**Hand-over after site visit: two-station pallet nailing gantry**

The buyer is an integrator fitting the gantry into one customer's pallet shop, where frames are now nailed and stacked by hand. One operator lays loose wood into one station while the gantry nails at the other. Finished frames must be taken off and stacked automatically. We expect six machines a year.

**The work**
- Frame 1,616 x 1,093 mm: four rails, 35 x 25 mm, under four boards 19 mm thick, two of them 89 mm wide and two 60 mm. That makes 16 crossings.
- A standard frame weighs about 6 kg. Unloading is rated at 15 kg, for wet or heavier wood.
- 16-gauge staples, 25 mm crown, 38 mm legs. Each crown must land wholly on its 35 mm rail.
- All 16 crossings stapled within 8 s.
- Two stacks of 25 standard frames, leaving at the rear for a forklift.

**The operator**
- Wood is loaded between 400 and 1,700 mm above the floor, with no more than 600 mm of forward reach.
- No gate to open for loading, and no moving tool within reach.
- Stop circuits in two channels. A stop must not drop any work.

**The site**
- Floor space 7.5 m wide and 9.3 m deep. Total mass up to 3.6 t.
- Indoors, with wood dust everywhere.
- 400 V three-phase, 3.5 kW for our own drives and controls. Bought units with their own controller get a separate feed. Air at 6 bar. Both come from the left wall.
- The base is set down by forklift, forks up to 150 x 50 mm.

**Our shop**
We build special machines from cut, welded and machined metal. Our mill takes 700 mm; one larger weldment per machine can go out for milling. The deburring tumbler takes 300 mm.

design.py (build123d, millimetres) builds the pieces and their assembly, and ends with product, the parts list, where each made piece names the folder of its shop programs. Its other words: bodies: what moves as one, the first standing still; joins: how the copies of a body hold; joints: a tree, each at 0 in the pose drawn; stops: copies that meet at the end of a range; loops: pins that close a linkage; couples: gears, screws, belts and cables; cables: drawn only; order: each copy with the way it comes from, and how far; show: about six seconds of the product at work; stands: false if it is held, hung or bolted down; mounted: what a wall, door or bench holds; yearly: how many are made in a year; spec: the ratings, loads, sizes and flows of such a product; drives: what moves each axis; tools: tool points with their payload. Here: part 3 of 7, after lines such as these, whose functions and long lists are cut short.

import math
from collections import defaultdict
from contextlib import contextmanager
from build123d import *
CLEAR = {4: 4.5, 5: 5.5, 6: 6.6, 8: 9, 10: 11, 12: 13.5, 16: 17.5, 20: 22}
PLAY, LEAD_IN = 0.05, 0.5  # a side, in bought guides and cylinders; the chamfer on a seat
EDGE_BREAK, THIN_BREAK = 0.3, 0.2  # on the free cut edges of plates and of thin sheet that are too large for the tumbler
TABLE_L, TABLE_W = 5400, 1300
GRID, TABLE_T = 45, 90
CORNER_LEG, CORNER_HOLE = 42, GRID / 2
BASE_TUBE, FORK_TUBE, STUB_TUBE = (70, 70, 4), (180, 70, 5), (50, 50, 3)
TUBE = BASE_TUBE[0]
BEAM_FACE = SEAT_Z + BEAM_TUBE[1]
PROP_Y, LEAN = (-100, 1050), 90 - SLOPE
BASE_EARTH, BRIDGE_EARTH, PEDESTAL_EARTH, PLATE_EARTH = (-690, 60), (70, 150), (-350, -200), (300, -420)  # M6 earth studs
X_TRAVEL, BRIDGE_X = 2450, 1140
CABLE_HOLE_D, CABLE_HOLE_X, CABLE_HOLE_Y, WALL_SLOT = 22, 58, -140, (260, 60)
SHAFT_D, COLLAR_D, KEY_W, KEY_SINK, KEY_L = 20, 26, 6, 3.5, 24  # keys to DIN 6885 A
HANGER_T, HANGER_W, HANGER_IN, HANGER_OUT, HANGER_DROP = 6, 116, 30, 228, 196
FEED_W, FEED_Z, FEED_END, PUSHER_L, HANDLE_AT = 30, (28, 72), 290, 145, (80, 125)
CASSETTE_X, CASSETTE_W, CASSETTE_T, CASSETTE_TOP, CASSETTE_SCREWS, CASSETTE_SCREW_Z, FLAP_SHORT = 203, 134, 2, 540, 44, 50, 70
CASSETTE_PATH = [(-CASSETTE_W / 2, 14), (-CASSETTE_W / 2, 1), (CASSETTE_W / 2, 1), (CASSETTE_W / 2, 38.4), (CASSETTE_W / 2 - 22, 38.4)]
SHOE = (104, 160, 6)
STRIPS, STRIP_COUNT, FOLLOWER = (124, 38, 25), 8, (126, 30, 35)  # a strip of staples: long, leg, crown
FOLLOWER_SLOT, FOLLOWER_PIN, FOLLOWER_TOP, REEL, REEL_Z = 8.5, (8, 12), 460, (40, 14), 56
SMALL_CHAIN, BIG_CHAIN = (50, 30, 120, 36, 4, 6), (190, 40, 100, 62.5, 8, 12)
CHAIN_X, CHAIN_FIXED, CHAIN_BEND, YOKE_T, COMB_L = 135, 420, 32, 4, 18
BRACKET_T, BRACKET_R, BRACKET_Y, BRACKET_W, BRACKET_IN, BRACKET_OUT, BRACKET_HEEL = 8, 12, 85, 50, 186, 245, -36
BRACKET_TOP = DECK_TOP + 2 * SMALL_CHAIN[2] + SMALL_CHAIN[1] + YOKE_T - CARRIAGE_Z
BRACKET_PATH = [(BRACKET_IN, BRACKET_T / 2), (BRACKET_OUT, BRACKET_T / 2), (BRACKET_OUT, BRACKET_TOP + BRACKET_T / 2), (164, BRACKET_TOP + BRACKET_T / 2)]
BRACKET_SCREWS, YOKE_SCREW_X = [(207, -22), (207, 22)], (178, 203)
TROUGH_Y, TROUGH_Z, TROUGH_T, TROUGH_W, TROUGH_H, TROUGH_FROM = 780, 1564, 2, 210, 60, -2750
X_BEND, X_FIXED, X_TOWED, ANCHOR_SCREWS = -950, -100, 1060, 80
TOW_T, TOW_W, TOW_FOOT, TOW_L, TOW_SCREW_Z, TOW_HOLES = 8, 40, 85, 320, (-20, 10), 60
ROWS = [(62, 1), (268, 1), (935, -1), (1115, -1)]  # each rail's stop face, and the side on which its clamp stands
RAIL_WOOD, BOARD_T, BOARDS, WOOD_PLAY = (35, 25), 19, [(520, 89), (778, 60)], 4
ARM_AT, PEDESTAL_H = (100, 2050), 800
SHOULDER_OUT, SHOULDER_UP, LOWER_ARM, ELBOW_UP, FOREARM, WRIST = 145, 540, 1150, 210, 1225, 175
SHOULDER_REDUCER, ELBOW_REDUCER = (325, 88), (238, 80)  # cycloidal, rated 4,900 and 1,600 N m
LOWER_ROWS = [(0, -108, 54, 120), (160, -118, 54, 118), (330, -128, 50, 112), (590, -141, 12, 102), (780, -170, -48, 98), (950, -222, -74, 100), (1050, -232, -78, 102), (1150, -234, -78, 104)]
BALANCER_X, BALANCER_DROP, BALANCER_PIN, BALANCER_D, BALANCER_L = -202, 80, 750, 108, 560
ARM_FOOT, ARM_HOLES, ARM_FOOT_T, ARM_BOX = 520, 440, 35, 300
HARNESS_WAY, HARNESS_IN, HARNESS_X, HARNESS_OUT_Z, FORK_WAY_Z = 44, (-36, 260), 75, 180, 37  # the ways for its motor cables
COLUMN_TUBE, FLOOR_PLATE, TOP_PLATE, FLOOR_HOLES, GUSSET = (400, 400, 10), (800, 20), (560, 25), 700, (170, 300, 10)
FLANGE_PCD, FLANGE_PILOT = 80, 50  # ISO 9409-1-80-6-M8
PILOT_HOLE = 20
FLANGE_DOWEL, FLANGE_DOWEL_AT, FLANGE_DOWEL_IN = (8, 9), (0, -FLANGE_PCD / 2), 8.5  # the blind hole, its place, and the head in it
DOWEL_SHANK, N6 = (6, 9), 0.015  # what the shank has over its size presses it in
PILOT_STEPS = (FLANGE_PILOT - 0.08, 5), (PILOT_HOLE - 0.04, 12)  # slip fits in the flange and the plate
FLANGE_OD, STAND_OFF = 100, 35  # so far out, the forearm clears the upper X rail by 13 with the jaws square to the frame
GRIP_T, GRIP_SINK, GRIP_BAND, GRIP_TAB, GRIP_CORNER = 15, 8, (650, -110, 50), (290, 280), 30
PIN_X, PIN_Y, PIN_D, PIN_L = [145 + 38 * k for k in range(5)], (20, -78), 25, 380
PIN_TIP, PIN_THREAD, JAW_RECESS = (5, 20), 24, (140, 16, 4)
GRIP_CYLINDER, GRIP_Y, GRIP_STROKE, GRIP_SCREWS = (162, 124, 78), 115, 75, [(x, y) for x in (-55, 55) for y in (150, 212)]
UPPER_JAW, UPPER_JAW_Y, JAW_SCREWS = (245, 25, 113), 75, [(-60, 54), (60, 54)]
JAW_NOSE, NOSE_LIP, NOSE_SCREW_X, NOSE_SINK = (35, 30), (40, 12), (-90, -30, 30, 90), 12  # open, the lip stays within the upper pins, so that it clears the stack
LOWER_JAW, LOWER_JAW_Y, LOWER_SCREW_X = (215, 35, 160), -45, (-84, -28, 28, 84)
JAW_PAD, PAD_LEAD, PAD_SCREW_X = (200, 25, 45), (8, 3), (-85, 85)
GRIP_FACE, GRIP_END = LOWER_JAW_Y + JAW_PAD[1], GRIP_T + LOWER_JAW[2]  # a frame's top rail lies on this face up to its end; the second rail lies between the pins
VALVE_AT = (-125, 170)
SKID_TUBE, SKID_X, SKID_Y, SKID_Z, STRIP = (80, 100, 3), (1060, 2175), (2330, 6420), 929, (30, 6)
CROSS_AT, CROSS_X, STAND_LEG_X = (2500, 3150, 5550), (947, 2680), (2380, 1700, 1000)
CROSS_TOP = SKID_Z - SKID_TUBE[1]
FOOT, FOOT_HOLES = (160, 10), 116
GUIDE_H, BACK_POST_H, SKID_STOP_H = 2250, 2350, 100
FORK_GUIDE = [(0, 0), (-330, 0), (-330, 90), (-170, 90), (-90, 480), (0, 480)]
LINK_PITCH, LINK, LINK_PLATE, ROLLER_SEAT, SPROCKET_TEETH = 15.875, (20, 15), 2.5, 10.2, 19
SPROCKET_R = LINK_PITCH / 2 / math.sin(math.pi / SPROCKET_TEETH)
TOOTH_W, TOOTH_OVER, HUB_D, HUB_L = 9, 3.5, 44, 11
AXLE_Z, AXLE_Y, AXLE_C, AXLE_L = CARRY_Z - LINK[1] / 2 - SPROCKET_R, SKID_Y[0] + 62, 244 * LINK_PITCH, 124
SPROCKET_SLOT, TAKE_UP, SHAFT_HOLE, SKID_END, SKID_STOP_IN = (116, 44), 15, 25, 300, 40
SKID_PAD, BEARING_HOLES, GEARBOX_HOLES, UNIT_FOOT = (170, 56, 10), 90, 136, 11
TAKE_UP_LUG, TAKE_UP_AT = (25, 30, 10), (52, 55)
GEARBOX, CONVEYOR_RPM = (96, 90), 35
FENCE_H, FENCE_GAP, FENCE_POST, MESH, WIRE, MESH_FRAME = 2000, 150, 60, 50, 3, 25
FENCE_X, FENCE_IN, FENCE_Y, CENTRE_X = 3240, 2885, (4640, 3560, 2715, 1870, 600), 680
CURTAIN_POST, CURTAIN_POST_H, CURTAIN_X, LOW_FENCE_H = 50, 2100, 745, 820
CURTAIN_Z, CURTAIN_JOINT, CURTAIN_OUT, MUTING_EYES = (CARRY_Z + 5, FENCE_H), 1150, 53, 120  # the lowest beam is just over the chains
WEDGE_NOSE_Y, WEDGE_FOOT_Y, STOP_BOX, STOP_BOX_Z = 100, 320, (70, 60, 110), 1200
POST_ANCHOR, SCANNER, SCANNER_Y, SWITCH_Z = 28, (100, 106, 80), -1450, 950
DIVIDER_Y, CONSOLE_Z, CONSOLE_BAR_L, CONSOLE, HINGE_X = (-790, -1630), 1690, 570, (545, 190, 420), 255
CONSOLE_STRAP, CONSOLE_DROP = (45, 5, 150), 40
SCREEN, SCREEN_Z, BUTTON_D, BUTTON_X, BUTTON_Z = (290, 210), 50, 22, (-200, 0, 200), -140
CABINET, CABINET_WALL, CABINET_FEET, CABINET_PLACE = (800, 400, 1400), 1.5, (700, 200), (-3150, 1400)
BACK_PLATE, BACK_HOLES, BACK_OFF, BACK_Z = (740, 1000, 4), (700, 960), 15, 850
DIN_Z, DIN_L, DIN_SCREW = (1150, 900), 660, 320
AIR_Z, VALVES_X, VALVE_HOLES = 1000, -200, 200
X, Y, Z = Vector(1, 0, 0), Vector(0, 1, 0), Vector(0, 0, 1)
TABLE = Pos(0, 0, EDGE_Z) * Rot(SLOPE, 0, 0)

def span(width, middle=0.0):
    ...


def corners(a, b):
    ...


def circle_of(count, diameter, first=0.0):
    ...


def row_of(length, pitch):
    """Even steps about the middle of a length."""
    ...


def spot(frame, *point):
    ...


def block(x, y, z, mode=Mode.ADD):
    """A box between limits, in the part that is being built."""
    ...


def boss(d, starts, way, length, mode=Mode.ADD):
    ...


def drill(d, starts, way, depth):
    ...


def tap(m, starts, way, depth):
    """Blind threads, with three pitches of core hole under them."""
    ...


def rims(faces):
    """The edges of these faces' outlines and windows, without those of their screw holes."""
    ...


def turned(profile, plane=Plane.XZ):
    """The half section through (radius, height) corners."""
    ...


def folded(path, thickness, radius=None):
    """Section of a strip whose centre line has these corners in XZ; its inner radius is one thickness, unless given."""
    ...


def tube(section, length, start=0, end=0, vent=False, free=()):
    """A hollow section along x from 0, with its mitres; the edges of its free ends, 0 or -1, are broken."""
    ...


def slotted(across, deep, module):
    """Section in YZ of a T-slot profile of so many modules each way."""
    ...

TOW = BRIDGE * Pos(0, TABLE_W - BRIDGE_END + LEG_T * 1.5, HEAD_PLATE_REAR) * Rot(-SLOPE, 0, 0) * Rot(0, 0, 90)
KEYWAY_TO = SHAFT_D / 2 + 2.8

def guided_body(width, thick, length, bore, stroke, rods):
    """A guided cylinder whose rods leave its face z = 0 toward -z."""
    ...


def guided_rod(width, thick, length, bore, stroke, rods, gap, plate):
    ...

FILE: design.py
def make_feed_cylinder():
    with BuildPart() as part:
        block((0, 18), span(FEED_W), span(34))
        boss(25, [(0, 0, 0)], X, PUSHER_L)
        block((PUSHER_L - 14, PUSHER_L + 1), span(28), span(28))
    return part.part


def make_trigger_valve():
    with BuildPart() as part:
        block(span(54), span(40), (0, 50))
        boss(22, [(x, 0, 50) for x in span(26)], Z, 24)
    return part.part


FOLLOWER_LOW = FEED_Z[1] + FOLLOWER[1] / 2
FOLLOWER_AT = FOLLOWER_LOW + STRIP_COUNT * STRIPS[1]


def follower_slot():
    """Its ends stop the follower's pin."""
    with BuildSketch() as slot:
        with Locations((0, -(FOLLOWER_TOP + FOLLOWER_LOW) / 2)):
            SlotOverall(FOLLOWER_TOP - FOLLOWER_LOW + FOLLOWER_PIN[0], FOLLOWER_SLOT, rotation=90)
    return slot.sketch


def cassette_as_bent():
    """A tray for stacked strips, along y, with a tongue for the feed rail and a slot for the follower's pin."""
    with BuildPart() as part:
        extrude(folded(CASSETTE_PATH, CASSETTE_T), amount=CASSETTE_TOP, dir=-Y)
        block(span(2 * CASSETTE_W), (0, -FEED_Z[0] - 4), (-5, 50), Mode.SUBTRACT)
        for side in (-1, 1):
            block((side * (CASSETTE_W / 2 - 8), side * CASSETTE_W), (0, -FEED_Z[1] - 2), (-5, 50), Mode.SUBTRACT)
        block(span(2 * CASSETTE_W), (0, -FEED_Z[1] - 2), (10, 50), Mode.SUBTRACT)
        block(span(2 * CASSETTE_W), (FLAP_SHORT - CASSETTE_TOP, -CASSETTE_TOP), (24, 50), Mode.SUBTRACT)
        drill(CLEAR[6], [(x, -CASSETTE_SCREW_Z, 0) for x in span(2 * CASSETTE_SCREWS)], Z, CASSETTE_T)
        extrude(follower_slot(), amount=CASSETTE_T, mode=Mode.SUBTRACT)
    return part.part


def make_cassette():
    """The edges of its mouth, its two lips and its slot are broken, for the hand that loads it."""
    with BuildPart() as part:
        add(cassette_as_bent())
        lips = [part.faces().sort_by_distance((x, -CASSETTE_TOP / 2, z))[0] for x, z in (CASSETTE_PATH[0], CASSETTE_PATH[-1])]
        mouth = part.faces().filter_by_position(Axis.Y, -CASSETTE_TOP - 1, FLAP_SHORT - CASSETTE_TOP + 1)
        slot = part.edges().filter_by(Plane.XY).filter_by_position(Axis.X, -FOLLOWER_SLOT, FOLLOWER_SLOT)
        chamfer([*slot, *rims(lips), *mouth.edges()], THIN_BREAK)
    return part.part


def make_cassette_shoe():
    """Welded behind the tongue, which alone would bend."""
    w, length, thick = SHOE
    with BuildPart() as part:
        with BuildSketch():
            with Locations((0, -FEED_Z[0] - 8)):
                RectangleRounded(w, length, 4, align=(Align.CENTER, Align.MAX))
            with Locations(*((x, -CASSETTE_SCREW_Z) for x in span(2 * CASSETTE_SCREWS))):
                Circle(CLEAR[6] / 2, mode=Mode.SUBTRACT)
            with Locations((0, -REEL_Z)):
                Circle(2.5, mode=Mode.SUBTRACT)
            add(follower_slot(), mode=Mode.SUBTRACT)
        extrude(amount=-thick)
    return part.part


def make_staple_strips():
    """The strips that lie in a cassette, along -y; each is drawn as a plain channel."""
    length, leg, crown = STRIPS
    with BuildPart() as part:
        block(span(length), (0, -STRIP_COUNT * leg), (0, crown))
        for k in range(STRIP_COUNT):
            block(span(length), (-k * leg, 1.5 - (k + 1) * leg), (1.5, crown - 1.5), Mode.SUBTRACT)
    return part.part


def make_follower():
    """Presses the strips into the feed rail; it is drawn back by hand to lay new ones in."""
    with BuildPart() as part:
        block(span(FOLLOWER[0]), span(FOLLOWER[1]), (0, FOLLOWER[2]))
        tap(6, [(0, 0, 0)], Z, 13)
    return part.part


def make_follower_pin():
    """A shoulder screw, ISO 7379; its shoulder ends at z = 0."""
    d, length = FOLLOWER_PIN
    with BuildPart() as part:
        revolve(turned([(0, -11), (3, -11), (3, 0), (d / 2, 0), (d / 2, length), (6.5, length), (6.5, length + 5.5), (0, length + 5.5)]), Axis.Z)
        with BuildSketch(Plane.XY.offset(length + 5.5)):
            RegularPolygon(2, 6, major_radius=False)
        extrude(amount=-3.3, mode=Mode.SUBTRACT)
    return part.part


def make_spring_reel():
    """A constant-force spring in its case, whose wire draws the follower's pin."""
    with BuildPart() as part:
        revolve(turned([(0, -5), (2.5, -5), (2.5, 0), (REEL[0] / 2, 0), (REEL[0] / 2, REEL[1] - 2), (REEL[0] / 2 - 2, REEL[1]), (0, REEL[1])]), Axis.Z)
    return part.part


def bracket_as_bent():
    """Reaches from the hanger round the deck's edge to the chain's moving end."""
    low, high = span(BRACKET_W, BRACKET_Y)
    with BuildPart() as part:
        with Locations((0, low, 0)):
            add(extrude(folded(BRACKET_PATH, BRACKET_T, BRACKET_R), amount=BRACKET_W, dir=Y, mode=Mode.PRIVATE))
        block((BRACKET_IN, HANGER_OUT), (BRACKET_HEEL, high), (0, BRACKET_T))
        drill(5, [(x, y, 0) for x, y in BRACKET_SCREWS], Z, BRACKET_T)
        drill(CLEAR[5], [(x, BRACKET_Y, BRACKET_TOP) for x in YOKE_SCREW_X], Z, BRACKET_T)
    return part.part


def make_chain_bracket():
    with BuildPart() as part:
        add(bracket_as_bent())
        chamfer([edge for edge in rims(part.faces().filter_by(Plane.XZ)) if edge.center().Z > BRACKET_T + BRACKET_R or edge.center().X > HANGER_OUT + EDGE_BREAK], EDGE_BREAK)
    return part.part


def make_mirrored_bracket():
    with BuildPart() as part:
        add(make_chain_bracket())
        mirror(about=Plane.XZ, mode=Mode.REPLACE)
    return part.part



def chain(sizes, lower, upper):
    """The bend's centre is above x = 0; both runs go toward +x, the lower one on z = 0."""
    width, high, radius, pitch, wall, foot = sizes
    centre = radius + high / 2
    with BuildPart() as part:
        with BuildSketch(Plane.XZ) as band:
            with Locations((0, centre)):
                Circle(centre)
                Circle(centre - high, mode=Mode.SUBTRACT)
                Rectangle(centre, 2 * centre, align=(Align.MIN, Align.CENTER), mode=Mode.SUBTRACT)
            Rectangle(lower, high, align=Align.MIN)
            with Locations((0, 2 * radius)):
                Rectangle(upper, high, align=Align.MIN)
        extrude(amount=width / 2, both=True)
        extrude(band.sketch, amount=width / 2 - wall, both=True, mode=Mode.SUBTRACT)
        bend = round(math.pi * radius / pitch)
        links = [Pos(0, centre) * Rot(0, 0, 180 * (k + 0.5) / bend) * Pos(0, radius) for k in range(bend)]
        links += [Pos((k + 0.5) * pitch, z) for z, run in ((high / 2, lower - 40), (high / 2 + 2 * radius, upper)) for k in range(int(run // pitch))]
        with BuildSketch(Plane.XZ):
            with Locations(*(link * Pos(0, v) for link in links for v in span(high - 4.5))):
                Rectangle(0.45 * pitch, 3)
        extrude(amount=width / 2 - 1, both=True)
        block((lower - 36, lower + COMB_L), span(width), (0, foot))  # the fixed end's foot, with teeth for the cable ties
        for y in row_of(width + 20, 10):
            block((lower + 4, lower + COMB_L), span(4, y), (0, foot), Mode.SUBTRACT)
    return part.part


def small_chain(nose):
    bend = CHAIN_BEND + nose / 2
    with BuildPart() as part:
        add(chain(SMALL_CHAIN, CHAIN_FIXED - bend, nose + BRACKET_Y + BRACKET_W / 2 - bend))
        drill(CLEAR[5], [(CHAIN_FIXED - 12 - bend, y, 0) for y in span(24)], Z, SMALL_CHAIN[5])
    return part.part


RAIL_Y = [y + side * RAIL_WOOD[0] / 2 for y, side in ROWS]
HEADS = {"lower right": (1, 1, RAIL_Y[0]), "lower left": (-1, 1, RAIL_Y[1]),  # flank, the way to the bridge's middle, the nose's distance from its own table edge
         "upper right": (1, -1, TABLE_W - RAIL_Y[2]), "upper left": (-1, -1, TABLE_W - RAIL_Y[3])}


def make_lower_right_chain():
    return small_chain(HEADS["lower right"][2])


def make_lower_left_chain():
    return small_chain(HEADS["lower left"][2])


def make_upper_right_chain():
    return small_chain(HEADS["upper right"][2])


def make_upper_left_chain():
    return small_chain(HEADS["upper left"][2])


YOKE_HOLES = [(x - CHAIN_X, 0, 0) for x in YOKE_SCREW_X]

def make_chain_end():
    """The moving end's yoke, astride the last link; its top is z = 0."""
    width, high = SMALL_CHAIN[:2]
    with BuildPart() as part:
        block(span(width + 8), span(BRACKET_W), (-high - YOKE_T, 0))
        block((0, YOKE_HOLES[1][0] + 10), span(BRACKET_W), (-14, 0))
        block(span(width + 0.6), span(BRACKET_W), (-high - YOKE_T, 0.3 - YOKE_T), Mode.SUBTRACT)
        drill(5, YOKE_HOLES, -Z, 14)
    return part.part


BIG_CHAIN_HOLES = [(X_FIXED - 20 - X_BEND, y, 0) for y in span(2 * ANCHOR_SCREWS)]
BIG_CHAIN_TOP = TROUGH_Z + 2 * BIG_CHAIN[2] + BIG_CHAIN[1]
TOW_UNDER = TOW.position.Z - TOW_T / 2
BIG_YOKE_HOLES = [(0, y, 0) for y in span(2 * TOW_HOLES)]


def make_main_chain():
    with BuildPart() as part:
        add(chain(BIG_CHAIN, X_FIXED - X_BEND, X_TOWED - X_BEND))
        drill(6, BIG_CHAIN_HOLES, Z, BIG_CHAIN[5])
    return part.part


def make_main_chain_end():
    width, high = BIG_CHAIN[:2]
    drop, last = TOW_UNDER - BIG_CHAIN_TOP, X_TOWED - BRIDGE_X
    with BuildPart() as part:
        block((last - 40, TOW_W / 2), span(width + 14), (-drop - high, 0))
        block((last - 40, TOW_W / 2), span(width + 0.6), (-drop - high, 0.3 - drop), Mode.SUBTRACT)
        block((last - 15, -TOW_W / 2), span(width), (-drop, 0), Mode.SUBTRACT)
        drill(6, BIG_YOKE_HOLES, -Z, drop)
    return part.part


# ---------------------------------------------------------------- the arm, bought whole; it faces -y, and its joints 2, 3 and 5 lie along x

J2, SWING_MOTOR = Vector(0, -SHOULDER_OUT, SHOULDER_UP), (148, 148, 320)


def rounded_loft(rows, plane=Plane.XY, wall=0.0):
    """A smooth body through rows of (height, x from, x to, half depth)."""
    with BuildPart() as part:
        for height, x0, x1, half in rows:
            with BuildSketch(plane.offset(height)):
                with Locations(((x0 + x1) / 2, 0)):
                    RectangleRounded(x1 - x0 - 2 * wall, 2 * (half - wall), 0.3 * min(x1 - x0, 2 * half) - wall)
        loft()
    return part.part


def make_arm_base():
    with BuildPart() as part:
        with BuildSketch():
            RectangleRounded(ARM_FOOT, ARM_FOOT, 40)
        extrude(amount=ARM_FOOT_T)
        revolve(turned([(0, 0), (235, 0), (225, 150), (240, 190), (240, 228), (0, 228)]), Axis.Z)
        block(span(240), (0, ARM_BOX), (ARM_FOOT_T, 170))  # connector box
        block(span(200), (0, ARM_BOX - 6), (55, 130), Mode.SUBTRACT)
        drill(400, [(0, 0, 0)], Z, 130)
        drill(330, [(0, 0, 130)], Z, 98)
        drill(CLEAR[20], [(x, y, 0) for x, y in corners(ARM_HOLES, ARM_HOLES)], Z, ARM_FOOT_T)
    return part.part


def cycloidal(d, length):
    with BuildPart() as part:
        boss(d, [(0, 0, 0)], Z, length)
        drill(0.3 * d, [(0, 0, 0)], Z, length)
        drill(0.16 * d, [(x, y, 0) for x, y in circle_of(3, 0.6 * d)], Z, length)
    return part.part


def make_swing_reducer():
    return cycloidal(330, 98)


def make_shoulder_reducer():
    return cycloidal(*SHOULDER_REDUCER)


def make_elbow_reducer():
    return cycloidal(*ELBOW_REDUCER)


def make_turret():
    anchor = J2 - Z * BALANCER_DROP
    with BuildPart() as part:
        revolve(turned([(0, 228.5), (240, 228.5), (240, 290), (215, 320), (0, 320)]), Axis.Z)
        with BuildSketch(Plane.YZ.offset(60)):  # room for the lower arm when it dips
            with Locations((J2.Y, J2.Z)):
                Rectangle(260, 900, rotation=-45)
        extrude(amount=-240, mode=Mode.SUBTRACT)
        with BuildSketch(Plane.YZ.offset(60)):
            with Locations((J2.Y, J2.Z)):
                Circle(180)
            Polygon((-215, 300), (60, 300), (22, 580), (-305, 480), align=None)
        extrude(amount=100)
        block((-292, -200), span(100, J2.Y), (240, 300))
        block((-292, -260), span(100, J2.Y), (240, anchor.Z))
        boss(100, [anchor - X * 292], X, 32)
        boss(30, [anchor - X * 260], X, 88)
        with BuildSketch(Plane.XZ.offset(-SWING_MOTOR[1] - 85)):  # seat and hood of the swing motor
            with Locations((SWING_MOTOR[0], 445)):
                RectangleRounded(176, 380, 60)
            with Locations(SWING_MOTOR[::2]):
                Rectangle(166, 250, align=(Align.CENTER, Align.MIN), mode=Mode.SUBTRACT)
            with Locations((SWING_MOTOR[0], 530)):
                RectangleRounded(166, 200, 55, mode=Mode.SUBTRACT)
        extrude(amount=170, dir=-Y)
        drill(SHOULDER_REDUCER[0], [J2 + X * 60], X, SHOULDER_REDUCER[1])
        drill(380, [(0, 0, 228.5)], Z, 55)
        drill(2 * HARNESS_WAY, [(0, 0, 228.5)], Z, 92)
    return part.part


def arm_motor(flange, length):
    with BuildPart() as part:
        with BuildSketch() as outline:
            Rectangle(flange, flange)
            chamfer(outline.vertices(), flange / 7)
        extrude(amount=0.8 * length)
        boss(0.7 * flange, [(0, 0, 0)], Z, length)  # brake and encoder
        block((0, flange / 2 + 14), span(0.35 * flange), (0.5 * length, 0.75 * length))
    return part.part


def make_swing_motor():
    return arm_motor(160, 220)


def make_shoulder_motor():
    return arm_motor(180, 220)


def make_elbow_motor():
    return arm_motor(130, 130)


def make_wrist_motor():
    with BuildPart() as part:
        with BuildSketch() as outline:
            Rectangle(WRIST_MOTOR[0], WRIST_MOTOR[0])
            chamfer(outline.vertices(), 10)
        extrude(amount=WRIST_MOTOR[1])
    return part.part


BARRELS = [(0, (-114, 59.5), 152), (LOWER_ARM, (-240, -66.5), 134)]


def make_lower_arm():
    """Along z from joint 2 to joint 3."""
    with BuildPart() as part:
        add(rounded_loft(LOWER_ROWS))
        for z, x, r in BARRELS:
            with BuildPart() as barrel:
                boss(2 * r, [(x[0], 0, z)], X, x[1] - x[0])
                fillet(barrel.edges().filter_by(GeomType.CIRCLE).sort_by(Axis.X)[0], 30)
        boss(130, [(-176, 0, BALANCER_PIN)], X, 70)
        boss(40, [(-256, 0, BALANCER_PIN)], X, 88)
        add(rounded_loft(LOWER_ROWS, wall=9), mode=Mode.SUBTRACT)
        for z, x, r in BARRELS:
            drill(2 * r - 26, [(x[0] + 13, 0, z)], X, x[1] - x[0] - 25)
        boss(66, [(-75, 0, LOWER_ARM)], X, 80)
        drill(HARNESS_WAY, [(HARNESS_IN[0], 0, HARNESS_IN[1])], Y, 130)
        drill(HARNESS_WAY, [(-200, 0, LOWER_ARM)], X, 205)
    return part.part


def make_balancer():
    """Along z from its pivot on the turret."""
    with BuildPart() as part:
        boss(BALANCER_D - 8, [(0, 0, 40)], Z, BALANCER_L - 40)
        boss(84, [(-30, 0, 0)], X, 60)
        block(span(60), span(70), (0, 45))
        drill(30 + 2 * PLAY, [(-30, 0, 0)], X, 60)
        drill(BALANCER_D - 24, [(0, 0, BALANCER_L)], -Z, BALANCER_L - 60)
    return part.part


def make_balancer_rod():
    """The eye and the outer sleeve, along -z from the pin on the lower arm."""
    r = BALANCER_D / 2
    with BuildPart() as part:
        revolve(turned([(0, -85), (0, -105), (r - 4 + PLAY, -105), (r - 4 + PLAY, -470), (r, -470), (r, -95), (r - 10, -85)]), Axis.Z)
        with BuildPart() as eye:
            boss(100, [(-45, 0, 0)], X, 70)
            fillet(eye.edges().filter_by(GeomType.CIRCLE), 8)
        block((-34, 14), span(70), (-85, 0))
        drill(40 + 2 * PLAY, [(-45, 0, 0)], X, 70)
        boss(18, [(0, 2 - r, -135)], -Y, 5)  # the grease plug
    return part.part


ROLL_Y, ROLL_BORE, WRIST_MOTOR = -362, 84, (64, 110)


def make_elbow_casing():
    with BuildPart() as part:
        with BuildSketch(Plane.YZ.offset(-56)):
            Circle(130)
            with Locations((-85, 190)):
                RectangleRounded(430, 210, 50)
            Polygon((-112, -66), (130, 0), (130, 150), (-270, 110), align=None)
        extrude(amount=198)
        fillet(part.faces().sort_by(Axis.X)[-1].outer_wire().edges(), 18)
        boss(258, [(-66, 0, 0)], X, 12)
        boss(150, [(0, -298, ELBOW_UP)], -Y, -298 - ROLL_Y - PLAY)
        boss(ROLL_BORE - 2 * PLAY, [(0, -298, ELBOW_UP)], -Y, 160)
        drill(ELBOW_REDUCER[0], [(-66, 0, 0)], X, ELBOW_REDUCER[1])
        block((-40, 124), (-270, 112), (135, 275), Mode.SUBTRACT)
        block((14, 110), span(HARNESS_WAY), (-HARNESS_WAY / 2, 135), Mode.SUBTRACT)
        drill(HARNESS_WAY, [(0, -270, ELBOW_UP)], -Y, 190)
        drill(14, [(124, 0, HARNESS_OUT_Z)], X, 18)
        drill(14, [(HARNESS_X, 112, ELBOW_UP)], Y, 18)
    return part.part


def make_forearm():
    """Along -y from the roll bearing to the wrist's fork; the wrist's centre is the origin."""
    root = FOREARM + ROLL_Y
    with BuildPart() as part:
        revolve(turned([(0, root), (74, root), (74, root - 60), (62, root - 140), (54, 330), (58, 260), (0, 260)], Plane.XY), Axis.Y)
        add(rounded_loft([(195, -86, 86, 60), (270, -50, 50, 48)], Plane((0, 0, 0), x_dir=X, z_dir=Y)))
        with BuildSketch(Plane.YZ.offset(-86), Plane.YZ.offset(52)):
            Circle(68)
            Polygon((0, -62), (200, -42), (200, 42), (0, 62), align=None)
        extrude(amount=34)
        drill(ROLL_BORE, [(0, 280, 0)], Y, root - 280)
        drill(9, [(0, 280, FORK_WAY_Z)], -Y, 90)
    return part.part


def make_wrist():
    with BuildPart() as part:
        boss(124, [(-51.5, 0, 0)], X, 103)
        revolve(turned([(0, 0), (0, 15.5 - WRIST), (56, 15.5 - WRIST), (56, -100), (48, -80), (48, 0)], Plane.XY), Axis.Y)
        drill(ROLL_BORE, [(0, -30, 0)], -Y, WRIST)
        drill(20, [(0, -30, 0)], Y, 95)
    return part.part


FLANGE_HOLES = [(x, y, 0) for x, y in circle_of(6, FLANGE_PCD)]


def make_arm_flange():
    """ISO 9409-1-80-6-M8; its face is z = 0."""
    with BuildPart() as part:
        boss(FLANGE_OD, [(0, 0, 0)], -Z, 15)
        boss(ROLL_BORE - 2 * PLAY, [(0, 0, 0)], -Z, 35 - PLAY)
        drill(FLANGE_PILOT, [(0, 0, 0)], -Z, 6)
        drill(8, FLANGE_HOLES, -Z, 14)
        drill(FLANGE_DOWEL[0] + 0.015, [FLANGE_DOWEL_AT], -Z, FLANGE_DOWEL[1])  # 8 H7
    return part.part


def make_column():
    return tube(COLUMN_TUBE, PEDESTAL_H - FLOOR_PLATE[1] - TOP_PLATE[1])


def make_floor_plate():
    with BuildPart() as part:
        with BuildSketch():
            RectangleRounded(FLOOR_PLATE[0], FLOOR_PLATE[0], 40)
            Circle(150, mode=Mode.SUBTRACT)
            with Locations(*corners(FLOOR_HOLES, FLOOR_HOLES)):
                Circle(CLEAR[20] / 2, mode=Mode.SUBTRACT)
            with Locations(PEDESTAL_EARTH):
                Circle(3, mode=Mode.SUBTRACT)
        extrude(amount=FLOOR_PLATE[1])
        chamfer(rims(part.faces().group_by(Axis.Z)[-1]), EDGE_BREAK)
    return part.part


def make_top_plate():
    with BuildPart() as part:
        with BuildSketch():
            RectangleRounded(TOP_PLATE[0], TOP_PLATE[0], 40)
            Circle(150, mode=Mode.SUBTRACT)
            with Locations(*corners(ARM_HOLES, ARM_HOLES)):
                Circle(10, mode=Mode.SUBTRACT)
        extrude(amount=TOP_PLATE[1])
        chamfer(rims(part.faces().filter_by(Plane.XY)), EDGE_BREAK)
    return part.part


def make_gusset():
    with BuildPart() as part:
        with BuildSketch():
            Polygon((0, 0), (GUSSET[0], 0), (GUSSET[0], 20), (20, GUSSET[1]), (0, GUSSET[1]), align=None)
        extrude(amount=GUSSET[2] / 2, both=True)
    return part.part


# ---------------------------------------------------------------- gripper

GRIP = (GRIP_CYLINDER[0], GRIP_CYLINDER[2], GRIP_CYLINDER[1], 63, GRIP_STROKE, 25)
GRIP_AXIS = GRIP_T + GRIP_CYLINDER[2] / 2
GRIP_OPEN = UPPER_JAW_Y - UPPER_JAW[1] - JAW_NOSE[1] - GRIP_FACE
GRIP_HOLES = [(-GRIP_CYLINDER[2] / 2, x, y - GRIP_Y) for x, y in GRIP_SCREWS]
GRIP_PLATE_HOLES = [(z - GRIP_AXIS, x, UPPER_JAW_Y - GRIP_Y) for x, z in JAW_SCREWS]
LOWER_SCREWS = [(x, LOWER_JAW_Y - LOWER_JAW[1] / 2) for x in LOWER_SCREW_X]
VALVE_SCREWS = [(VALVE_AT[0], y) for y in span(140, VALVE_AT[1])]
GRIP_PLUG_X, GRIP_PLUG_Z = 70, (20, 112)
PAD_SCREWS = [(x, LOWER_JAW[2] - JAW_PAD[2] / 2) for x in PAD_SCREW_X]


def make_gripper_plate():
    (w, low, high), (tab, top), c = GRIP_BAND, GRIP_TAB, GRIP_CORNER
    half = [(w / 2, low), (w / 2, high), (tab / 2 + c, high), (tab / 2, high + 2 * c), (tab / 2, top)]
    with BuildPart() as part:
        with BuildSketch() as outline:
            Polygon(*half, *((-x, y) for x, y in half[::-1]), align=None)
            fillet(outline.vertices(), 10)
            with Locations(*((side * x, y) for x in PIN_X for y in PIN_Y for side in (-1, 1)), *GRIP_SCREWS, *LOWER_SCREWS):
                Circle(CLEAR[12] / 2, mode=Mode.SUBTRACT)
            with Locations(*circle_of(6, FLANGE_PCD)):
                Circle(CLEAR[8] / 2, mode=Mode.SUBTRACT)
            with Locations(*VALVE_SCREWS):
                Circle(2.5, mode=Mode.SUBTRACT)
            Circle(PILOT_HOLE / 2, mode=Mode.SUBTRACT)
        extrude(amount=GRIP_T)
        chamfer(rims(part.faces().filter_by(Plane.XY)), EDGE_BREAK)
        chamfer([edge for edge in part.edges().filter_by(GeomType.CIRCLE) if math.isclose(2 * edge.radius, CLEAR[12])], EDGE_BREAK)
        drill(14, [(x, y, GRIP_T) for x, y, _ in FLANGE_HOLES], -Z, GRIP_SINK)
        drill(FLANGE_DOWEL[0], [FLANGE_DOWEL_AT], Z, FLANGE_DOWEL[1])
    return part.part


def make_flange_pilot():
    """Centres the gripper plate on the flange and stands it off."""
    (wide, deep), (narrow, long), top = *PILOT_STEPS, STAND_OFF
    with BuildPart() as part:
        revolve(turned([(0, -deep), (wide / 2 - 1, -deep), (wide / 2, 1 - deep), (wide / 2, 0), (FLANGE_OD / 2, 0), (FLANGE_OD / 2, top),
                        (narrow / 2, top), (narrow / 2, top + long - 1), (narrow / 2 - 1, top + long), (0, top + long)]), Axis.Z)
        drill(CLEAR[8], FLANGE_HOLES, Z, top)
        drill(DOWEL_SHANK[0], [FLANGE_DOWEL_AT], Z, top)
    return part.part


def make_gripper_pin():
    with BuildPart() as part:
        revolve(turned([(0, 0), (PIN_D / 2 - 1, 0), (PIN_D / 2, 1), (PIN_D / 2, PIN_L - PIN_TIP[1]), (PIN_D / 2 - PIN_TIP[0], PIN_L), (0, PIN_L)]), Axis.Z)
        tap(12, [(0, 0, 0)], Z, PIN_THREAD)
    return part.part


def make_grip_cylinder():
    with BuildPart() as part:
        add(guided_body(*GRIP))
        drill(12, GRIP_HOLES, X, 24)
        drill(18, [(-x, y, z) for x, y, z in GRIP_HOLES], -X, 13)
        drill(14, [(GRIP_CYLINDER[2] / 2, GRIP_PLUG_X, z) for z in GRIP_PLUG_Z], -X, 2)  # plugs in the spare ports
    return part.part


def make_grip_rod():
    with BuildPart() as part:
        add(guided_rod(*GRIP, 10, GRIP_Y - UPPER_JAW_Y - 10))
        drill(12, GRIP_PLATE_HOLES, Z, 26)
    return part.part


def make_upper_jaw():
    """Lies flat, with the face that carries the nose at z = 0 and y away from the plate."""
    w, thick, length = UPPER_JAW
    with BuildPart() as part:
        with BuildSketch():
            RectangleRounded(w, length, 6, align=(Align.CENTER, Align.MIN))
        extrude(amount=thick)
        holes = [(x, z - GRIP_T - 2, 0) for x, z in JAW_SCREWS]
        drill(CLEAR[12], holes, Z, thick)
        drill(20, holes, Z, 13)
        drill(8, [(x, length - JAW_NOSE[0] / 2, 0) for x in NOSE_SCREW_X], Z, thick)
    return part.part


def make_jaw_nose():
    """The bar under the upper jaw's end, whose lip presses the rail; its gripping face is z = 0."""
    (wide, high), (reach, thick) = JAW_NOSE, NOSE_LIP
    holes = [(x, -wide / 2, 0) for x in NOSE_SCREW_X]
    with BuildPart() as part:
        block(span(UPPER_JAW[0]), (-wide, 0), (0, high))
        block(span(UPPER_JAW[0]), (0, reach), (0, thick))
        drill(CLEAR[8], holes, Z, high)
        drill(14, holes, Z, NOSE_SINK)
    return part.part


def make_lower_jaw():
    """Lies flat, with the face that carries the pad at z = 0."""
    w, thick, length = LOWER_JAW
    with BuildPart() as part:
        with BuildSketch():
            Rectangle(w, length, align=(Align.CENTER, Align.MIN))
            with Locations(*PAD_SCREWS):
                Circle(CLEAR[8] / 2, mode=Mode.SUBTRACT)
        extrude(amount=-thick)
        drill(14, [(x, y, -thick) for x, y in PAD_SCREWS], Z, NOSE_SINK)
        tap(12, [(x, 0, -thick / 2) for x, _ in LOWER_SCREWS], Y, 24)
    return part.part


def jaw_pad_section():
    _, high, wide = JAW_PAD
    with BuildSketch(Plane.YZ) as section:
        Polygon((-wide / 2, -high / 2), (wide / 2, -high / 2), (wide / 2, high / 2 - PAD_LEAD[1]), (wide / 2 - PAD_LEAD[0], high / 2), (-wide / 2, high / 2), align=None)
    return section.sketch


def make_jaw_pad():
    """Its bevel leads it under the rail, and the recess leaves a rim that bites."""
    length, high, _ = JAW_PAD
    with BuildPart() as part:
        extrude(jaw_pad_section(), amount=length / 2, both=True)
        with BuildSketch(Plane.XY.offset(high / 2)):
            RectangleRounded(*JAW_RECESS[:2], 5)
        extrude(amount=-JAW_RECESS[2], mode=Mode.SUBTRACT)
        tap(8, [(x, 0, -high / 2) for x in PAD_SCREW_X], Z, 15)
    return part.part


def make_gripper_valve():
    with BuildPart() as part:
        block(span(30), span(160), (0, 4))
        block((-14, 55), span(120), (0, 70))
        drill(CLEAR[5], [(0, y, 0) for y in span(140)], Z, 4)
    return part.part


# ---------------------------------------------------------------- stack stands

HEAD_AXLE, TAIL_AXLE = [(x, AXLE_Z - SKID_Z + SKID_TUBE[1] / 2) for x in (AXLE_Y - SKID_Y[0], AXLE_Y + AXLE_C - SKID_Y[1] + SKID_END)]
STRIP_Y = (AXLE_Y + SPROCKET_SLOT[0] / 2 + 4, AXLE_Y + AXLE_C - SPROCKET_SLOT[0] / 2 - TAKE_UP - 4)


def make_skid():
    return tube(SKID_TUBE, SKID_Y[1] - SKID_Y[0] - 2 * SKID_END)


def skid_end(axle, more):
    """A sprocket stands up through its top. It is short enough for the mill, and is butt-welded to the skid."""
    with BuildPart() as part:
        add(tube(SKID_TUBE, SKID_END))
        with BuildSketch(Plane.XY.offset(SKID_TUBE[1] / 2)):
            with Locations((axle[0], 0)):
                RectangleRounded(SPROCKET_SLOT[0] + more, SPROCKET_SLOT[1], 8)
        extrude(amount=-SKID_TUBE[2], mode=Mode.SUBTRACT)
    return part.part


def make_skid_head():
    with BuildPart() as part:
        add(skid_end(HEAD_AXLE, 0))
        drill(SHAFT_HOLE, [(HEAD_AXLE[0], -SKID_TUBE[0] / 2, HEAD_AXLE[1])], Y, SKID_TUBE[0])
    return part.part


def make_skid_tail():
    """The idler's axle slides in its slots, which takes up the chain."""
    with BuildPart() as part:
        add(skid_end(TAIL_AXLE, 2 * TAKE_UP))
        with BuildSketch(Plane.XZ):
            with Locations(TAIL_AXLE):
                SlotCenterToCenter(2 * TAKE_UP, SHAFT_D + 0.2)
        extrude(amount=SKID_TUBE[0] / 2, both=True, mode=Mode.SUBTRACT)
        chamfer(rims(part.faces().group_by(Axis.X)[-1]), EDGE_BREAK)
    return part.part


def make_skid_strip():
    with BuildPart() as part:
        with BuildSketch(Plane.YZ):
            Rectangle(*STRIP)
        extrude(amount=STRIP_Y[1] - STRIP_Y[0])
    return part.part


def make_skid_stop():
    return tube(STUB_TUBE, SKID_STOP_H, free=(-1,))


def make_skid_pad():
    """Takes a flange bearing or the gearmotor."""
    with BuildPart() as part:
        with BuildSketch():
            RectangleRounded(*SKID_PAD[:2], 6)
            Circle(SHAFT_HOLE / 2, mode=Mode.SUBTRACT)
            with Locations(*((x, 0) for apart in (BEARING_HOLES, GEARBOX_HOLES) for x in span(apart))):
                Circle(5, mode=Mode.SUBTRACT)
        extrude(amount=SKID_PAD[2])
    return part.part


def make_take_up_lug():
    """Stands on a skid's side, which is x = 0."""
    with BuildPart() as part:
        with BuildSketch():
            Rectangle(*TAKE_UP_LUG[:2], align=(Align.MIN, Align.CENTER))
            with Locations((TAKE_UP_AT[0] - SKID_TUBE[0] / 2, 0)):
                Circle(CLEAR[8] / 2, mode=Mode.SUBTRACT)
        extrude(amount=TAKE_UP_LUG[2])
    return part.part


def make_idler_axle():
    with BuildPart() as part:
        boss(SHAFT_D, [(0, 0, -AXLE_L / 2)], Z, AXLE_L)
        drill(8, [(0, -SHAFT_D / 2, z) for z in span(2 * TAKE_UP_AT[0])], Y, SHAFT_D)
    return part.part


def make_conveyor_chain():
    """Along x from the driven sprocket. Its links are drawn as one band, with openings on the upper run only."""
    (wide, high), inner = LINK, LINK[0] - 2 * LINK_PLATE
    with BuildPart() as part:
        for over, across, mode in ((high / 2, wide, Mode.ADD), (high / 2 - LINK_PLATE, inner, Mode.SUBTRACT), (-high / 2, wide, Mode.SUBTRACT)):
            with BuildSketch(Plane.XZ):
                with Locations((AXLE_C / 2, 0)):
                    SlotCenterToCenter(AXLE_C, 2 * (SPROCKET_R + over))
            extrude(amount=across / 2, both=True, mode=mode)
        with BuildSketch(Plane.XY.offset(SPROCKET_R)):
            with Locations(*((AXLE_C / 2 + x, 0) for x in row_of(AXLE_C, 2 * LINK_PITCH))):
                Rectangle(LINK_PITCH, inner - 2)
        extrude(amount=high, mode=Mode.SUBTRACT)
    return part.part


def toothed_wheel():
    """The links' side plates lie on its two shoulders."""
    with BuildPart() as part:
        with BuildSketch():
            Circle(SPROCKET_R + TOOTH_OVER)
            with PolarLocations(SPROCKET_R, SPROCKET_TEETH):
                Circle(ROLLER_SEAT / 2, mode=Mode.SUBTRACT)
        extrude(amount=TOOTH_W / 2, both=True)
        boss(2 * SPROCKET_R - LINK[1], [(0, 0, -LINK[0] / 2)], Z, LINK[0])
    return part.part


def collar(z, keyed=False):
    """Adds a collar to the part that is being built, and bores that through; one set screw bears on the shaft, and a second on the key."""
    boss(HUB_D, [(0, 0, z)], Z, HUB_L)
    drill(SHAFT_D, [(0, 0, -LINK[0])], Z, z + HUB_L + LINK[0])
    drill(5, [(0, 0, z + HUB_L / 2)], -X, HUB_D / 2)
    if keyed:
        block((0, KEYWAY_TO), span(KEY_W), (-LINK[0], z + HUB_L), Mode.SUBTRACT)
        drill(5, [(0, 0, z + HUB_L / 2)], X, HUB_D / 2)


COLLAR_Z = {"Sprocket": LINK[0] / 2, "Idler hub": LINK[0] / 2 + PLAY, "Bearing insert": 26, "Gearbox sleeve": UNIT_FOOT + GEARBOX[1] + PLAY}
KEYED, KEY_TOP = ("Sprocket", "Gearbox sleeve"), SHAFT_D / 2 - KEY_SINK + KEY_W
CONVEYOR_SHAFT_L = SKID_X[1] - SKID_X[0] + 50


def make_sprocket():
    with BuildPart() as part:
        add(toothed_wheel())
        collar(COLLAR_Z["Sprocket"], keyed=True)
    return part.part


def make_idler_sprocket():
    with BuildPart() as part:
        add(toothed_wheel())
        drill(30 + 2 * PLAY, [(0, 0, -LINK[0] / 2)], Z, LINK[0])
    return part.part


def make_idler_hub():
    with BuildPart() as part:
        boss(30, [(0, 0, -LINK[0] / 2 - 1)], Z, LINK[0] + 2)
        boss(HUB_D, [(0, 0, -LINK[0] / 2 - PLAY)], -Z, 2)
        collar(COLLAR_Z["Idler hub"])
    return part.part


def make_conveyor_shaft():
    with BuildPart() as part:
        boss(SHAFT_D, [(0, 0, -CONVEYOR_SHAFT_L / 2)], Z, CONVEYOR_SHAFT_L)
        block((SHAFT_D / 2 - KEY_SINK, SHAFT_D), span(KEY_W), span(CONVEYOR_SHAFT_L), Mode.SUBTRACT)
    return part.part


def oval_foot(holes):
    """Adds a flange with two screw holes along y to the part that is being built."""
    with BuildSketch() as foot:
        SlotCenterToCenter(holes, 26, rotation=90)
        Circle(SKID_PAD[1] / 2)
        with Locations(*((0, y) for y in span(holes))):
            Circle(CLEAR[10] / 2, mode=Mode.SUBTRACT)
    extrude(foot.sketch, amount=UNIT_FOOT)


def make_flange_bearing():
    with BuildPart() as part:
        oval_foot(BEARING_HOLES)
        boss(SKID_PAD[1], [(0, 0, 0)], Z, COLLAR_Z["Bearing insert"] - PLAY)
        drill(30 + 2 * PLAY, [(0, 0, 0)], Z, COLLAR_Z["Bearing insert"])
    return part.part


def make_bearing_insert():
    with BuildPart() as part:
        boss(30, [(0, 0, 2)], Z, COLLAR_Z["Bearing insert"])
        collar(COLLAR_Z["Bearing insert"])
    return part.part


CONVEYOR_PLUG = (230, 0, UNIT_FOOT + GEARBOX[1] / 2 + 70)


def make_conveyor_motor():
    """A gearbox round the shaft, with its motor hanging toward +x."""
    side, deep = GEARBOX
    middle = UNIT_FOOT + deep / 2
    with BuildPart() as part:
        oval_foot(GEARBOX_HOLES)
        with BuildSketch(Plane.XY.offset(UNIT_FOOT)):
            RectangleRounded(side, side, 14)
        extrude(amount=deep)
        boss(80, [(0, 0, middle)], X, 75)
        boss(112, [(75, 0, middle)], X, 205)
        block((CONVEYOR_PLUG[0] - 90, CONVEYOR_PLUG[0]), span(80), (middle, CONVEYOR_PLUG[2] + 20))  # terminal box
        drill(30 + 2 * PLAY, [(0, 0, 0)], Z, UNIT_FOOT + deep)
    return part.part


def make_gearbox_sleeve():
    with BuildPart() as part:
        boss(30, [(0, 0, 2)], Z, COLLAR_Z["Gearbox sleeve"])
        collar(COLLAR_Z["Gearbox sleeve"], keyed=True)
    return part.part


def make_cross_beam():
    return tube(BASE_TUBE, CROSS_X[1] - CROSS_X[0], free=(0, -1))


def make_stand_leg():
    return tube(BASE_TUBE, CROSS_TOP - TUBE - FOOT[1], vent=True)


def make_back_post():
    return tube(BASE_TUBE, BACK_POST_H - FOOT[1], free=(-1,))


def make_guide_post():
    return tube(STUB_TUBE, GUIDE_H - FOOT[1], free=(-1,))


def make_stand_foot():
    with BuildPart() as part:
        with BuildSketch():
            RectangleRounded(FOOT[0], FOOT[0], 10)
            with Locations(*corners(FOOT_HOLES, FOOT_HOLES)[::3]):
                Circle(CLEAR[12] / 2, mode=Mode.SUBTRACT)
        extrude(amount=FOOT[1])
    return part.part


def make_fork_guide():
    with BuildPart() as part:
        with BuildSketch() as outline:
            Polygon(*FORK_GUIDE[::-1], align=None)
            fillet(outline.vertices(), 8)
        extrude(amount=3, both=True)
        chamfer(rims(part.faces().filter_by(Plane.XY)), EDGE_BREAK)
    return part.part


# ---------------------------------------------------------------- guards and console

def mesh_panel(pitch, height, low=FENCE_GAP, post=FENCE_POST):
    """Two layers of wires in their frame, with the clips that reach the posts; x = 0 is midway between them."""
    w, h = pitch - post - 20, height - low
    clear = (w - 2 * MESH_FRAME, h - 2 * MESH_FRAME)
    across, up = (round(size / MESH) for size in clear)
    face = Plane.XZ.shift_origin((0, 0, low + h / 2))
    wires = [face * at * Solid.make_box(WIRE, h - MESH_FRAME, WIRE).moved(Pos(-WIRE / 2, (MESH_FRAME - h) / 2, 0.1)) for at in GridLocations(clear[0] / across, 0, across - 1, 1).local_locations]
    wires += [face * at * Solid.make_box(w - MESH_FRAME, WIRE, WIRE).moved(Pos((MESH_FRAME - w) / 2, -WIRE / 2, -WIRE - 0.1)) for at in GridLocations(0, clear[1] / up, 1, up - 1).local_locations]
    with BuildPart() as part:
        with BuildSketch(face):
            Rectangle(w, h)
            Rectangle(*clear, mode=Mode.SUBTRACT)
            with Locations(*corners(w, h - 200)):
                Rectangle(20, 40)
        extrude(amount=MESH_FRAME / 2, both=True)
        add(wires)
    return part.part


def make_door_panel():
    return mesh_panel(FENCE_Y[1] - FENCE_Y[2], FENCE_H)


def make_side_panel():
    return mesh_panel(FENCE_Y[0] - FENCE_Y[1], FENCE_H)


def make_front_panel():
    return mesh_panel(FENCE_Y[3] - FENCE_Y[4], FENCE_H)


def make_corner_panel():
    return mesh_panel(FENCE_X - FENCE_IN, FENCE_H)


def make_rear_panel():
    return mesh_panel(2 * CENTRE_X, FENCE_H)


def make_low_panel():
    return mesh_panel(FENCE_IN - CENTRE_X, LOW_FENCE_H)


def make_wedge_panel():
    """Shuts the gap between the fence's last post and the leaning trestle, which it overlaps; it lies in YZ, and has a foot of its own."""
    rear, face = FENCE_Y[4] + FENCE_POST / 2, spot(TABLE, 0, 0, BEAM_FACE)
    lean = math.tan(math.radians(LEAN))
    front = [(face.Y + (FENCE_H - face.Z) * lean, FENCE_H), (WEDGE_NOSE_Y, face.Z + (WEDGE_NOSE_Y - face.Y) / lean), (WEDGE_NOSE_Y, FENCE_GAP)]
    with BuildSketch(Plane.YZ) as outline:
        Polygon((rear, FENCE_GAP), (rear, FENCE_H), *front, align=None)
    with BuildSketch(Plane.YZ) as clear:
        add(outline.sketch_local)
        offset(amount=-MESH_FRAME, kind=Kind.INTERSECTION)
    with BuildPart() as part:
        for side, wire, counts in ((1, (WIRE, 2 * FENCE_H), (2 * int(rear / MESH), 1)), (-1, (2 * FENCE_H, WIRE), (1, 2 * FENCE_H // MESH))):
            with BuildSketch(Plane.YZ.offset(0.1 * side)):
                with GridLocations(MESH, MESH, *counts):
                    Rectangle(*wire)
                add(outline.sketch_local, mode=Mode.INTERSECT)
            extrude(amount=side * WIRE)
        extrude(outline.sketch - clear.sketch, amount=MESH_FRAME / 2, both=True)
        block(span(MESH_FRAME), span(MESH_FRAME, WEDGE_FOOT_Y), (0, FENCE_GAP + 1))
        block(span(FENCE_POST), span(MESH_FRAME + 2 * POST_ANCHOR + 36, WEDGE_FOOT_Y), (0, FOOT[1]))
        drill(CLEAR[12], [(0, y, 0) for y in span(MESH_FRAME + 2 * POST_ANCHOR, WEDGE_FOOT_Y)], Z, FOOT[1])
    return part.part


def make_divider_panel():
    with BuildPart() as part:
        add(mesh_panel(DIVIDER_Y[0] - DIVIDER_Y[1], FENCE_H - 60, post=GRID))
        block(span(DIVIDER_Y[0] - DIVIDER_Y[1] - GRID), span(GRID), (FENCE_H - 62, FENCE_H - 17))
    return part.part


def fence_post(side, height):
    with BuildPart() as part:
        with BuildSketch():
            RectangleRounded(side, side, 4)
        extrude(amount=height)
        block(span(side + 2 * POST_ANCHOR + 36), span(side + 10), (0, FOOT[1]))
        drill(CLEAR[12], [(x, 0, 0) for x in span(side + 2 * POST_ANCHOR)], Z, FOOT[1])
        block(span(side - 4), span(side - 4), (0, height - 3), Mode.SUBTRACT)
    return part.part


def make_fence_post():
    return fence_post(FENCE_POST, FENCE_H + 20)


DIVIDER_HOLES = [(0, -GRID / 2, CONSOLE_Z + side * (GRID / 2 + CORNER_HOLE)) for side in (-1, 1)]


def make_divider_post():
    with BuildPart() as part:
        add(fence_post(GRID, FENCE_H))
        boss(14, DIVIDER_HOLES, Y, 16)  # rivet nuts
        drill(8, DIVIDER_HOLES, Y, 16)
    return part.part


def make_door_header():
    with BuildPart() as part:
        block(span(FENCE_Y[1] - FENCE_Y[2] + FENCE_POST), span(FENCE_POST), (0, 60))
        block(span(FENCE_Y[1] - FENCE_Y[2] + FENCE_POST), span(FENCE_POST - 4), (2, 58), Mode.SUBTRACT)
    return part.part


def make_gate_switch():
    """Locks the gate until all has stopped."""
    with BuildPart() as part:
        block((0, 32), span(40), (0, 110))
        boss(16, [(16, 0, 0)], -Z, 20)
        boss(24, [(32, 0, 75)], X, 14)
    return part.part


def make_stop_box():
    """A stop button over a reset button, on a post's face toward +x."""
    wide, deep, high = STOP_BOX
    face = FENCE_POST / 2 + deep
    with BuildPart() as part:
        with BuildSketch(Plane.YZ.offset(FENCE_POST / 2)):
            RectangleRounded(wide, high, 8)
        extrude(amount=deep)
        boss(BUTTON_D, [(face, 0, z) for z in span(high / 2)], X, 10)
        boss(40, [(face + 10, 0, high / 4)], X, 14)
        boss(16, [(face - deep / 2, 0, -high / 2)], -Z, 20)
    return part.part


def make_area_scanner():
    """Stands under the divider and watches both loading places."""
    w, deep, high = SCANNER
    with BuildPart() as part:
        block(span(w + 2 * POST_ANCHOR + 36), span(deep), (0, FOOT[1]))
        block(span(w), span(deep), (FOOT[1], FOOT[1] + 0.6 * high))
        revolve(turned([(0, FOOT[1]), (34, FOOT[1] + 0.6 * high), (42, FOOT[1] + high), (0, FOOT[1] + high)]), Axis.Z)
        drill(CLEAR[12], [(x, 0, 0) for x in span(w + 2 * POST_ANCHOR)], Z, FOOT[1])
    return part.part


def make_curtain_column():
    return fence_post(CURTAIN_POST, CURTAIN_POST_H)


def make_light_curtain():
    low, high = CURTAIN_JOINT + 20, CURTAIN_Z[1]
    with BuildPart() as part:
        for size, ends in ((40, (low, high)), (44, (low, low + 25)), (44, (high - 25, high))):  # the bar and its end caps
            with BuildSketch(Plane.XY.offset(ends[0])):
                with Locations((CURTAIN_OUT, 0)):
                    RectangleRounded(size, size, 6)
            extrude(amount=ends[1] - ends[0])
        for z in (low + 60, high - 60):
            block((CURTAIN_POST / 2, CURTAIN_POST / 2 + 10), span(24), span(40, z))
    return part.part


def make_lower_curtain():
    """The short segment under a curtain, with the two muting eyes that let a stack out."""
    low, high = CURTAIN_Z[0], CURTAIN_JOINT
    with BuildPart() as part:
        with BuildSketch(Plane.XY.offset(low)):
            with Locations((CURTAIN_OUT, 0)):
                RectangleRounded(40, 40, 6)
        extrude(amount=high - low)
        block((CURTAIN_POST / 2, CURTAIN_POST / 2 + 10), span(24), span(40, (low + high) / 2))
        block(span(30, CURTAIN_OUT), span(MUTING_EYES + 30), (low + 20, low + 50))
        boss(16, [(CURTAIN_OUT, y, low + 35) for y in span(MUTING_EYES)], X, 22)
    return part.part


def make_console_bar():
    with BuildPart() as part:
        extrude(slotted(1, 1, GRID), amount=CONSOLE_BAR_L / 2, both=True)
        chamfer(rims(part.faces().filter_by(Plane.YZ)), EDGE_BREAK)
    return part.part


STRAP_HOLES = (-CONSOLE_STRAP[2] + 20, -CONSOLE_STRAP[2] + 60)


def make_console_strap():
    """Hangs from the bar's screw at the origin."""
    w, thick, length = CONSOLE_STRAP
    with BuildPart() as part:
        with BuildSketch():
            with Locations((0, (GRID / 2 - length) / 2)):
                RectangleRounded(w, length + GRID / 2, 8)
            with Locations((0, 0), *((0, y) for y in STRAP_HOLES)):
                Circle(CLEAR[8] / 2, mode=Mode.SUBTRACT)
        extrude(amount=thick)
    return part.part


CONSOLE_HOLES = [(x, 0, y) for x in span(2 * HINGE_X) for y in STRAP_HOLES]
CONSOLE_WAYS = [(-55, -30), (-90, -30)]

def make_console():
    """An enclosure with its door toward -y; its back is y = 0."""
    w, deep, high = CONSOLE
    top = -CONSOLE_DROP
    with BuildPart() as part:
        block(span(w), (0, -deep), (top, top - high))
        block(span(w), (-deep - 4, -deep - 26), (top, top - high))
        block(span(w - 12), (0, -deep - 6), (top - 6, top - high + 6))
        block(span(w - 16), (-2, -deep - 24), (top - 8, top - high + 8), Mode.SUBTRACT)
        block(span(w - 4), (-2, 2 - deep), (top - 2, top - high + 2), Mode.SUBTRACT)
        for y in (-20, -deep - 8):
            block(span(125, -95), span(30, y), (top - 1, top + 10))  # hinge and catch
        middle = top - high / 2
        block(span(SCREEN[0] + 1), (-deep - 20, -deep - 26), span(SCREEN[1] + 1, middle + SCREEN_Z), Mode.SUBTRACT)
        drill(BUTTON_D + 0.3, [(x, -deep - 20, middle + BUTTON_Z) for x in BUTTON_X], -Y, 6)
        for x in BUTTON_X:
            block(span(3.2, x), (-deep - 20, -deep - 26), (middle + BUTTON_Z, middle + BUTTON_Z + 13), Mode.SUBTRACT)
        drill(CABLE_HOLE_D, [(*way, top - high) for way in CONSOLE_WAYS], Z, 3)
        boss(16, CONSOLE_HOLES, -Y, 14)
        drill(8, CONSOLE_HOLES, -Y, 14)
    return part.part


def make_touch_panel():
    """Its bezel lies on the door, which its clamps hold from behind."""
    with BuildPart() as part:
        with BuildSketch():
            RectangleRounded(SCREEN[0] + 20, SCREEN[1] + 20, 8)
        extrude(amount=8)
        block(span(SCREEN[0] - 20), span(SCREEN[1] - 20), (7, 8), Mode.SUBTRACT)
        block(span(SCREEN[0]), span(SCREEN[1]), (-45, 0))
        block(span(SCREEN[0] + 20), span(40), (-14, -2))
    return part.part


def button(head):
    """For a hole of 22.3 with its notch (IEC 60947-5-1); the nut and the contact block are behind the door."""
    with BuildPart() as part:
        revolve(turned([(0, -8), (15, -8), (15, -2), (BUTTON_D / 2, -2), (BUTTON_D / 2, 0), (15, 0), *head]), Axis.Z)
        block(span(30), span(40), (-45, -8))
        block(span(3), (0, 12.7), (-2, 0))
    return part.part


def make_start_button():
    return button([(15, 10), (11, 10), (11, 14), (0, 14)])


def make_stop_button():
    return button([(15, 20), (20, 22), (20, 30), (12, 35), (0, 36)])


# ---------------------------------------------------------------- cabinet, with its doors toward +y

CABINET_BACK = -CABINET[1] / 2 + CABINET_WALL
CABINET_STUDS = [(x, CABINET_BACK + BACK_OFF, BACK_Z + z) for x, z in corners(*BACK_HOLES)]
CABINET_SIDE_HOLES = [(-CABINET[0] / 2, y, AIR_Z) for y in span(140)]
CABINET_WAY, WAY_AT, AIR_LINE, AIR_BRANCH = (430, 70), (150, 65), (-40, 48), (65, -80)
LANE_X, LANE_PITCH, LANE_Z = -45, 11, (50, 80)
GLANDS = {"supply": (120, 250, 25), "earth": (60, 250, 12), "dump valve": (-100, 1250, 12)}  # y, z and thread, in the side wall
BODY_EARTH, DOOR_EARTH, ISOLATOR_X = (-CABINET[0] / 2 + CABINET_WALL, 100, 430), (340, 430), 270
ENTRIES = []  # x, z and diameter of each cable that leaves through the back wall


def make_cabinet():
    w, deep, high = CABINET
    with BuildPart() as part:
        block(span(w), span(deep), (0, high))
        block(span(w - 2 * CABINET_WALL), span(deep - 2 * CABINET_WALL), (CABINET_WALL, high - CABINET_WALL), Mode.SUBTRACT)
        block(span(w - 30), (0, deep), (15, high - 15), Mode.SUBTRACT)
        block(span(CABINET_WAY[0], WAY_AT[0]), (-deep, 0), span(CABINET_WAY[1], WAY_AT[1]), Mode.SUBTRACT)
        for y, z, thread in GLANDS.values():
            drill(thread + 0.2, [(-w / 2, y, z)], X, CABINET_WALL)
        boss(6, [BODY_EARTH], X, 15)
        boss(16, CABINET_STUDS, -Y, BACK_OFF)
        drill(6, CABINET_STUDS, -Y, BACK_OFF - 2)
        boss(12, CABINET_SIDE_HOLES, X, 12)
        drill(6, CABINET_SIDE_HOLES, X, 12)
        boss(60, [(x, y, 0) for x, y in corners(*CABINET_FEET)], Z, FOOT[1])
        drill(CLEAR[12], [(x, y, 0) for x, y in corners(*CABINET_FEET)], Z, FOOT[1])
    return part.part


def gland(thread, cable_d):
    """Seals and grips a cable; the wall lies under z = 0, with the nut behind it."""
    with BuildPart() as part:
        boss(thread, [(0, 0, 0)], -Z, 8)
        for z, high in ((0, 0.9 * thread), (-CABINET_WALL, -5)):
            with BuildSketch(Plane.XY.offset(z)):
                RegularPolygon(thread / 2 + 2.5, 6, major_radius=False)
            extrude(amount=high)
        drill(cable_d + 0.2, [(0, 0, -8)], Z, thread + 8)
    return part.part


def make_supply_gland():
    return gland(GLANDS["supply"][2], 14)


def make_lead_gland():
    return gland(GLANDS["earth"][2], 5)


def make_entry_plate():
    """Lies low on the back wall; a membrane seals and grips each cable."""
    with BuildPart() as part:
        with BuildSketch():
            with Locations(WAY_AT):
                RectangleRounded(CABINET_WAY[0] + 24, CABINET_WAY[1] + 24, 8)
            for x, z, d in ENTRIES:
                with Locations((x, z)):
                    Circle(d / 2 + 0.1, mode=Mode.SUBTRACT)
        extrude(amount=8)
    return part.part


def door_leaf(side):
    """Half the cabinet wide; it has louvres low and high, and an earth stud."""
    half, high, skin = CABINET[0] / 2, CABINET[2], 20 - CABINET_WALL
    with BuildPart() as part:
        block((side, side * half), (0, 20), (10, high - 10))
        block((side * (1 + CABINET_WALL), side * (half - CABINET_WALL)), (0, skin), (10 + CABINET_WALL, high - 10 - CABINET_WALL), Mode.SUBTRACT)
        for z in (150, high - 220):
            for k in range(6):
                block(span(140, side * 120), (10, 25), span(8, z + 18 * k), Mode.SUBTRACT)
        boss(6, [(side * DOOR_EARTH[0], skin, DOOR_EARTH[1])], -Y, 15)
        boss(24, [(side * 35, skin, high / 2)], Y, 8)  # key lock
    return part.part


def make_cabinet_door():
    return door_leaf(-1)


def make_switch_door():
    """With the isolator's handle, whose shaft reaches the breaker."""
    reach = CABINET[1] / 2 - CABINET_BACK - BACK_OFF - BACK_PLATE[2] - RAIL_DEVICES["Breaker"][2]
    with BuildPart() as part:
        add(door_leaf(1))
        block(span(66, ISOLATOR_X), (19, 30), span(66, DIN_Z[0]))
        block(span(14, ISOLATOR_X), (19, 52), span(60, DIN_Z[0]))
        block(span(6, ISOLATOR_X), (-reach, 19), span(6, DIN_Z[0]))
    return part.part
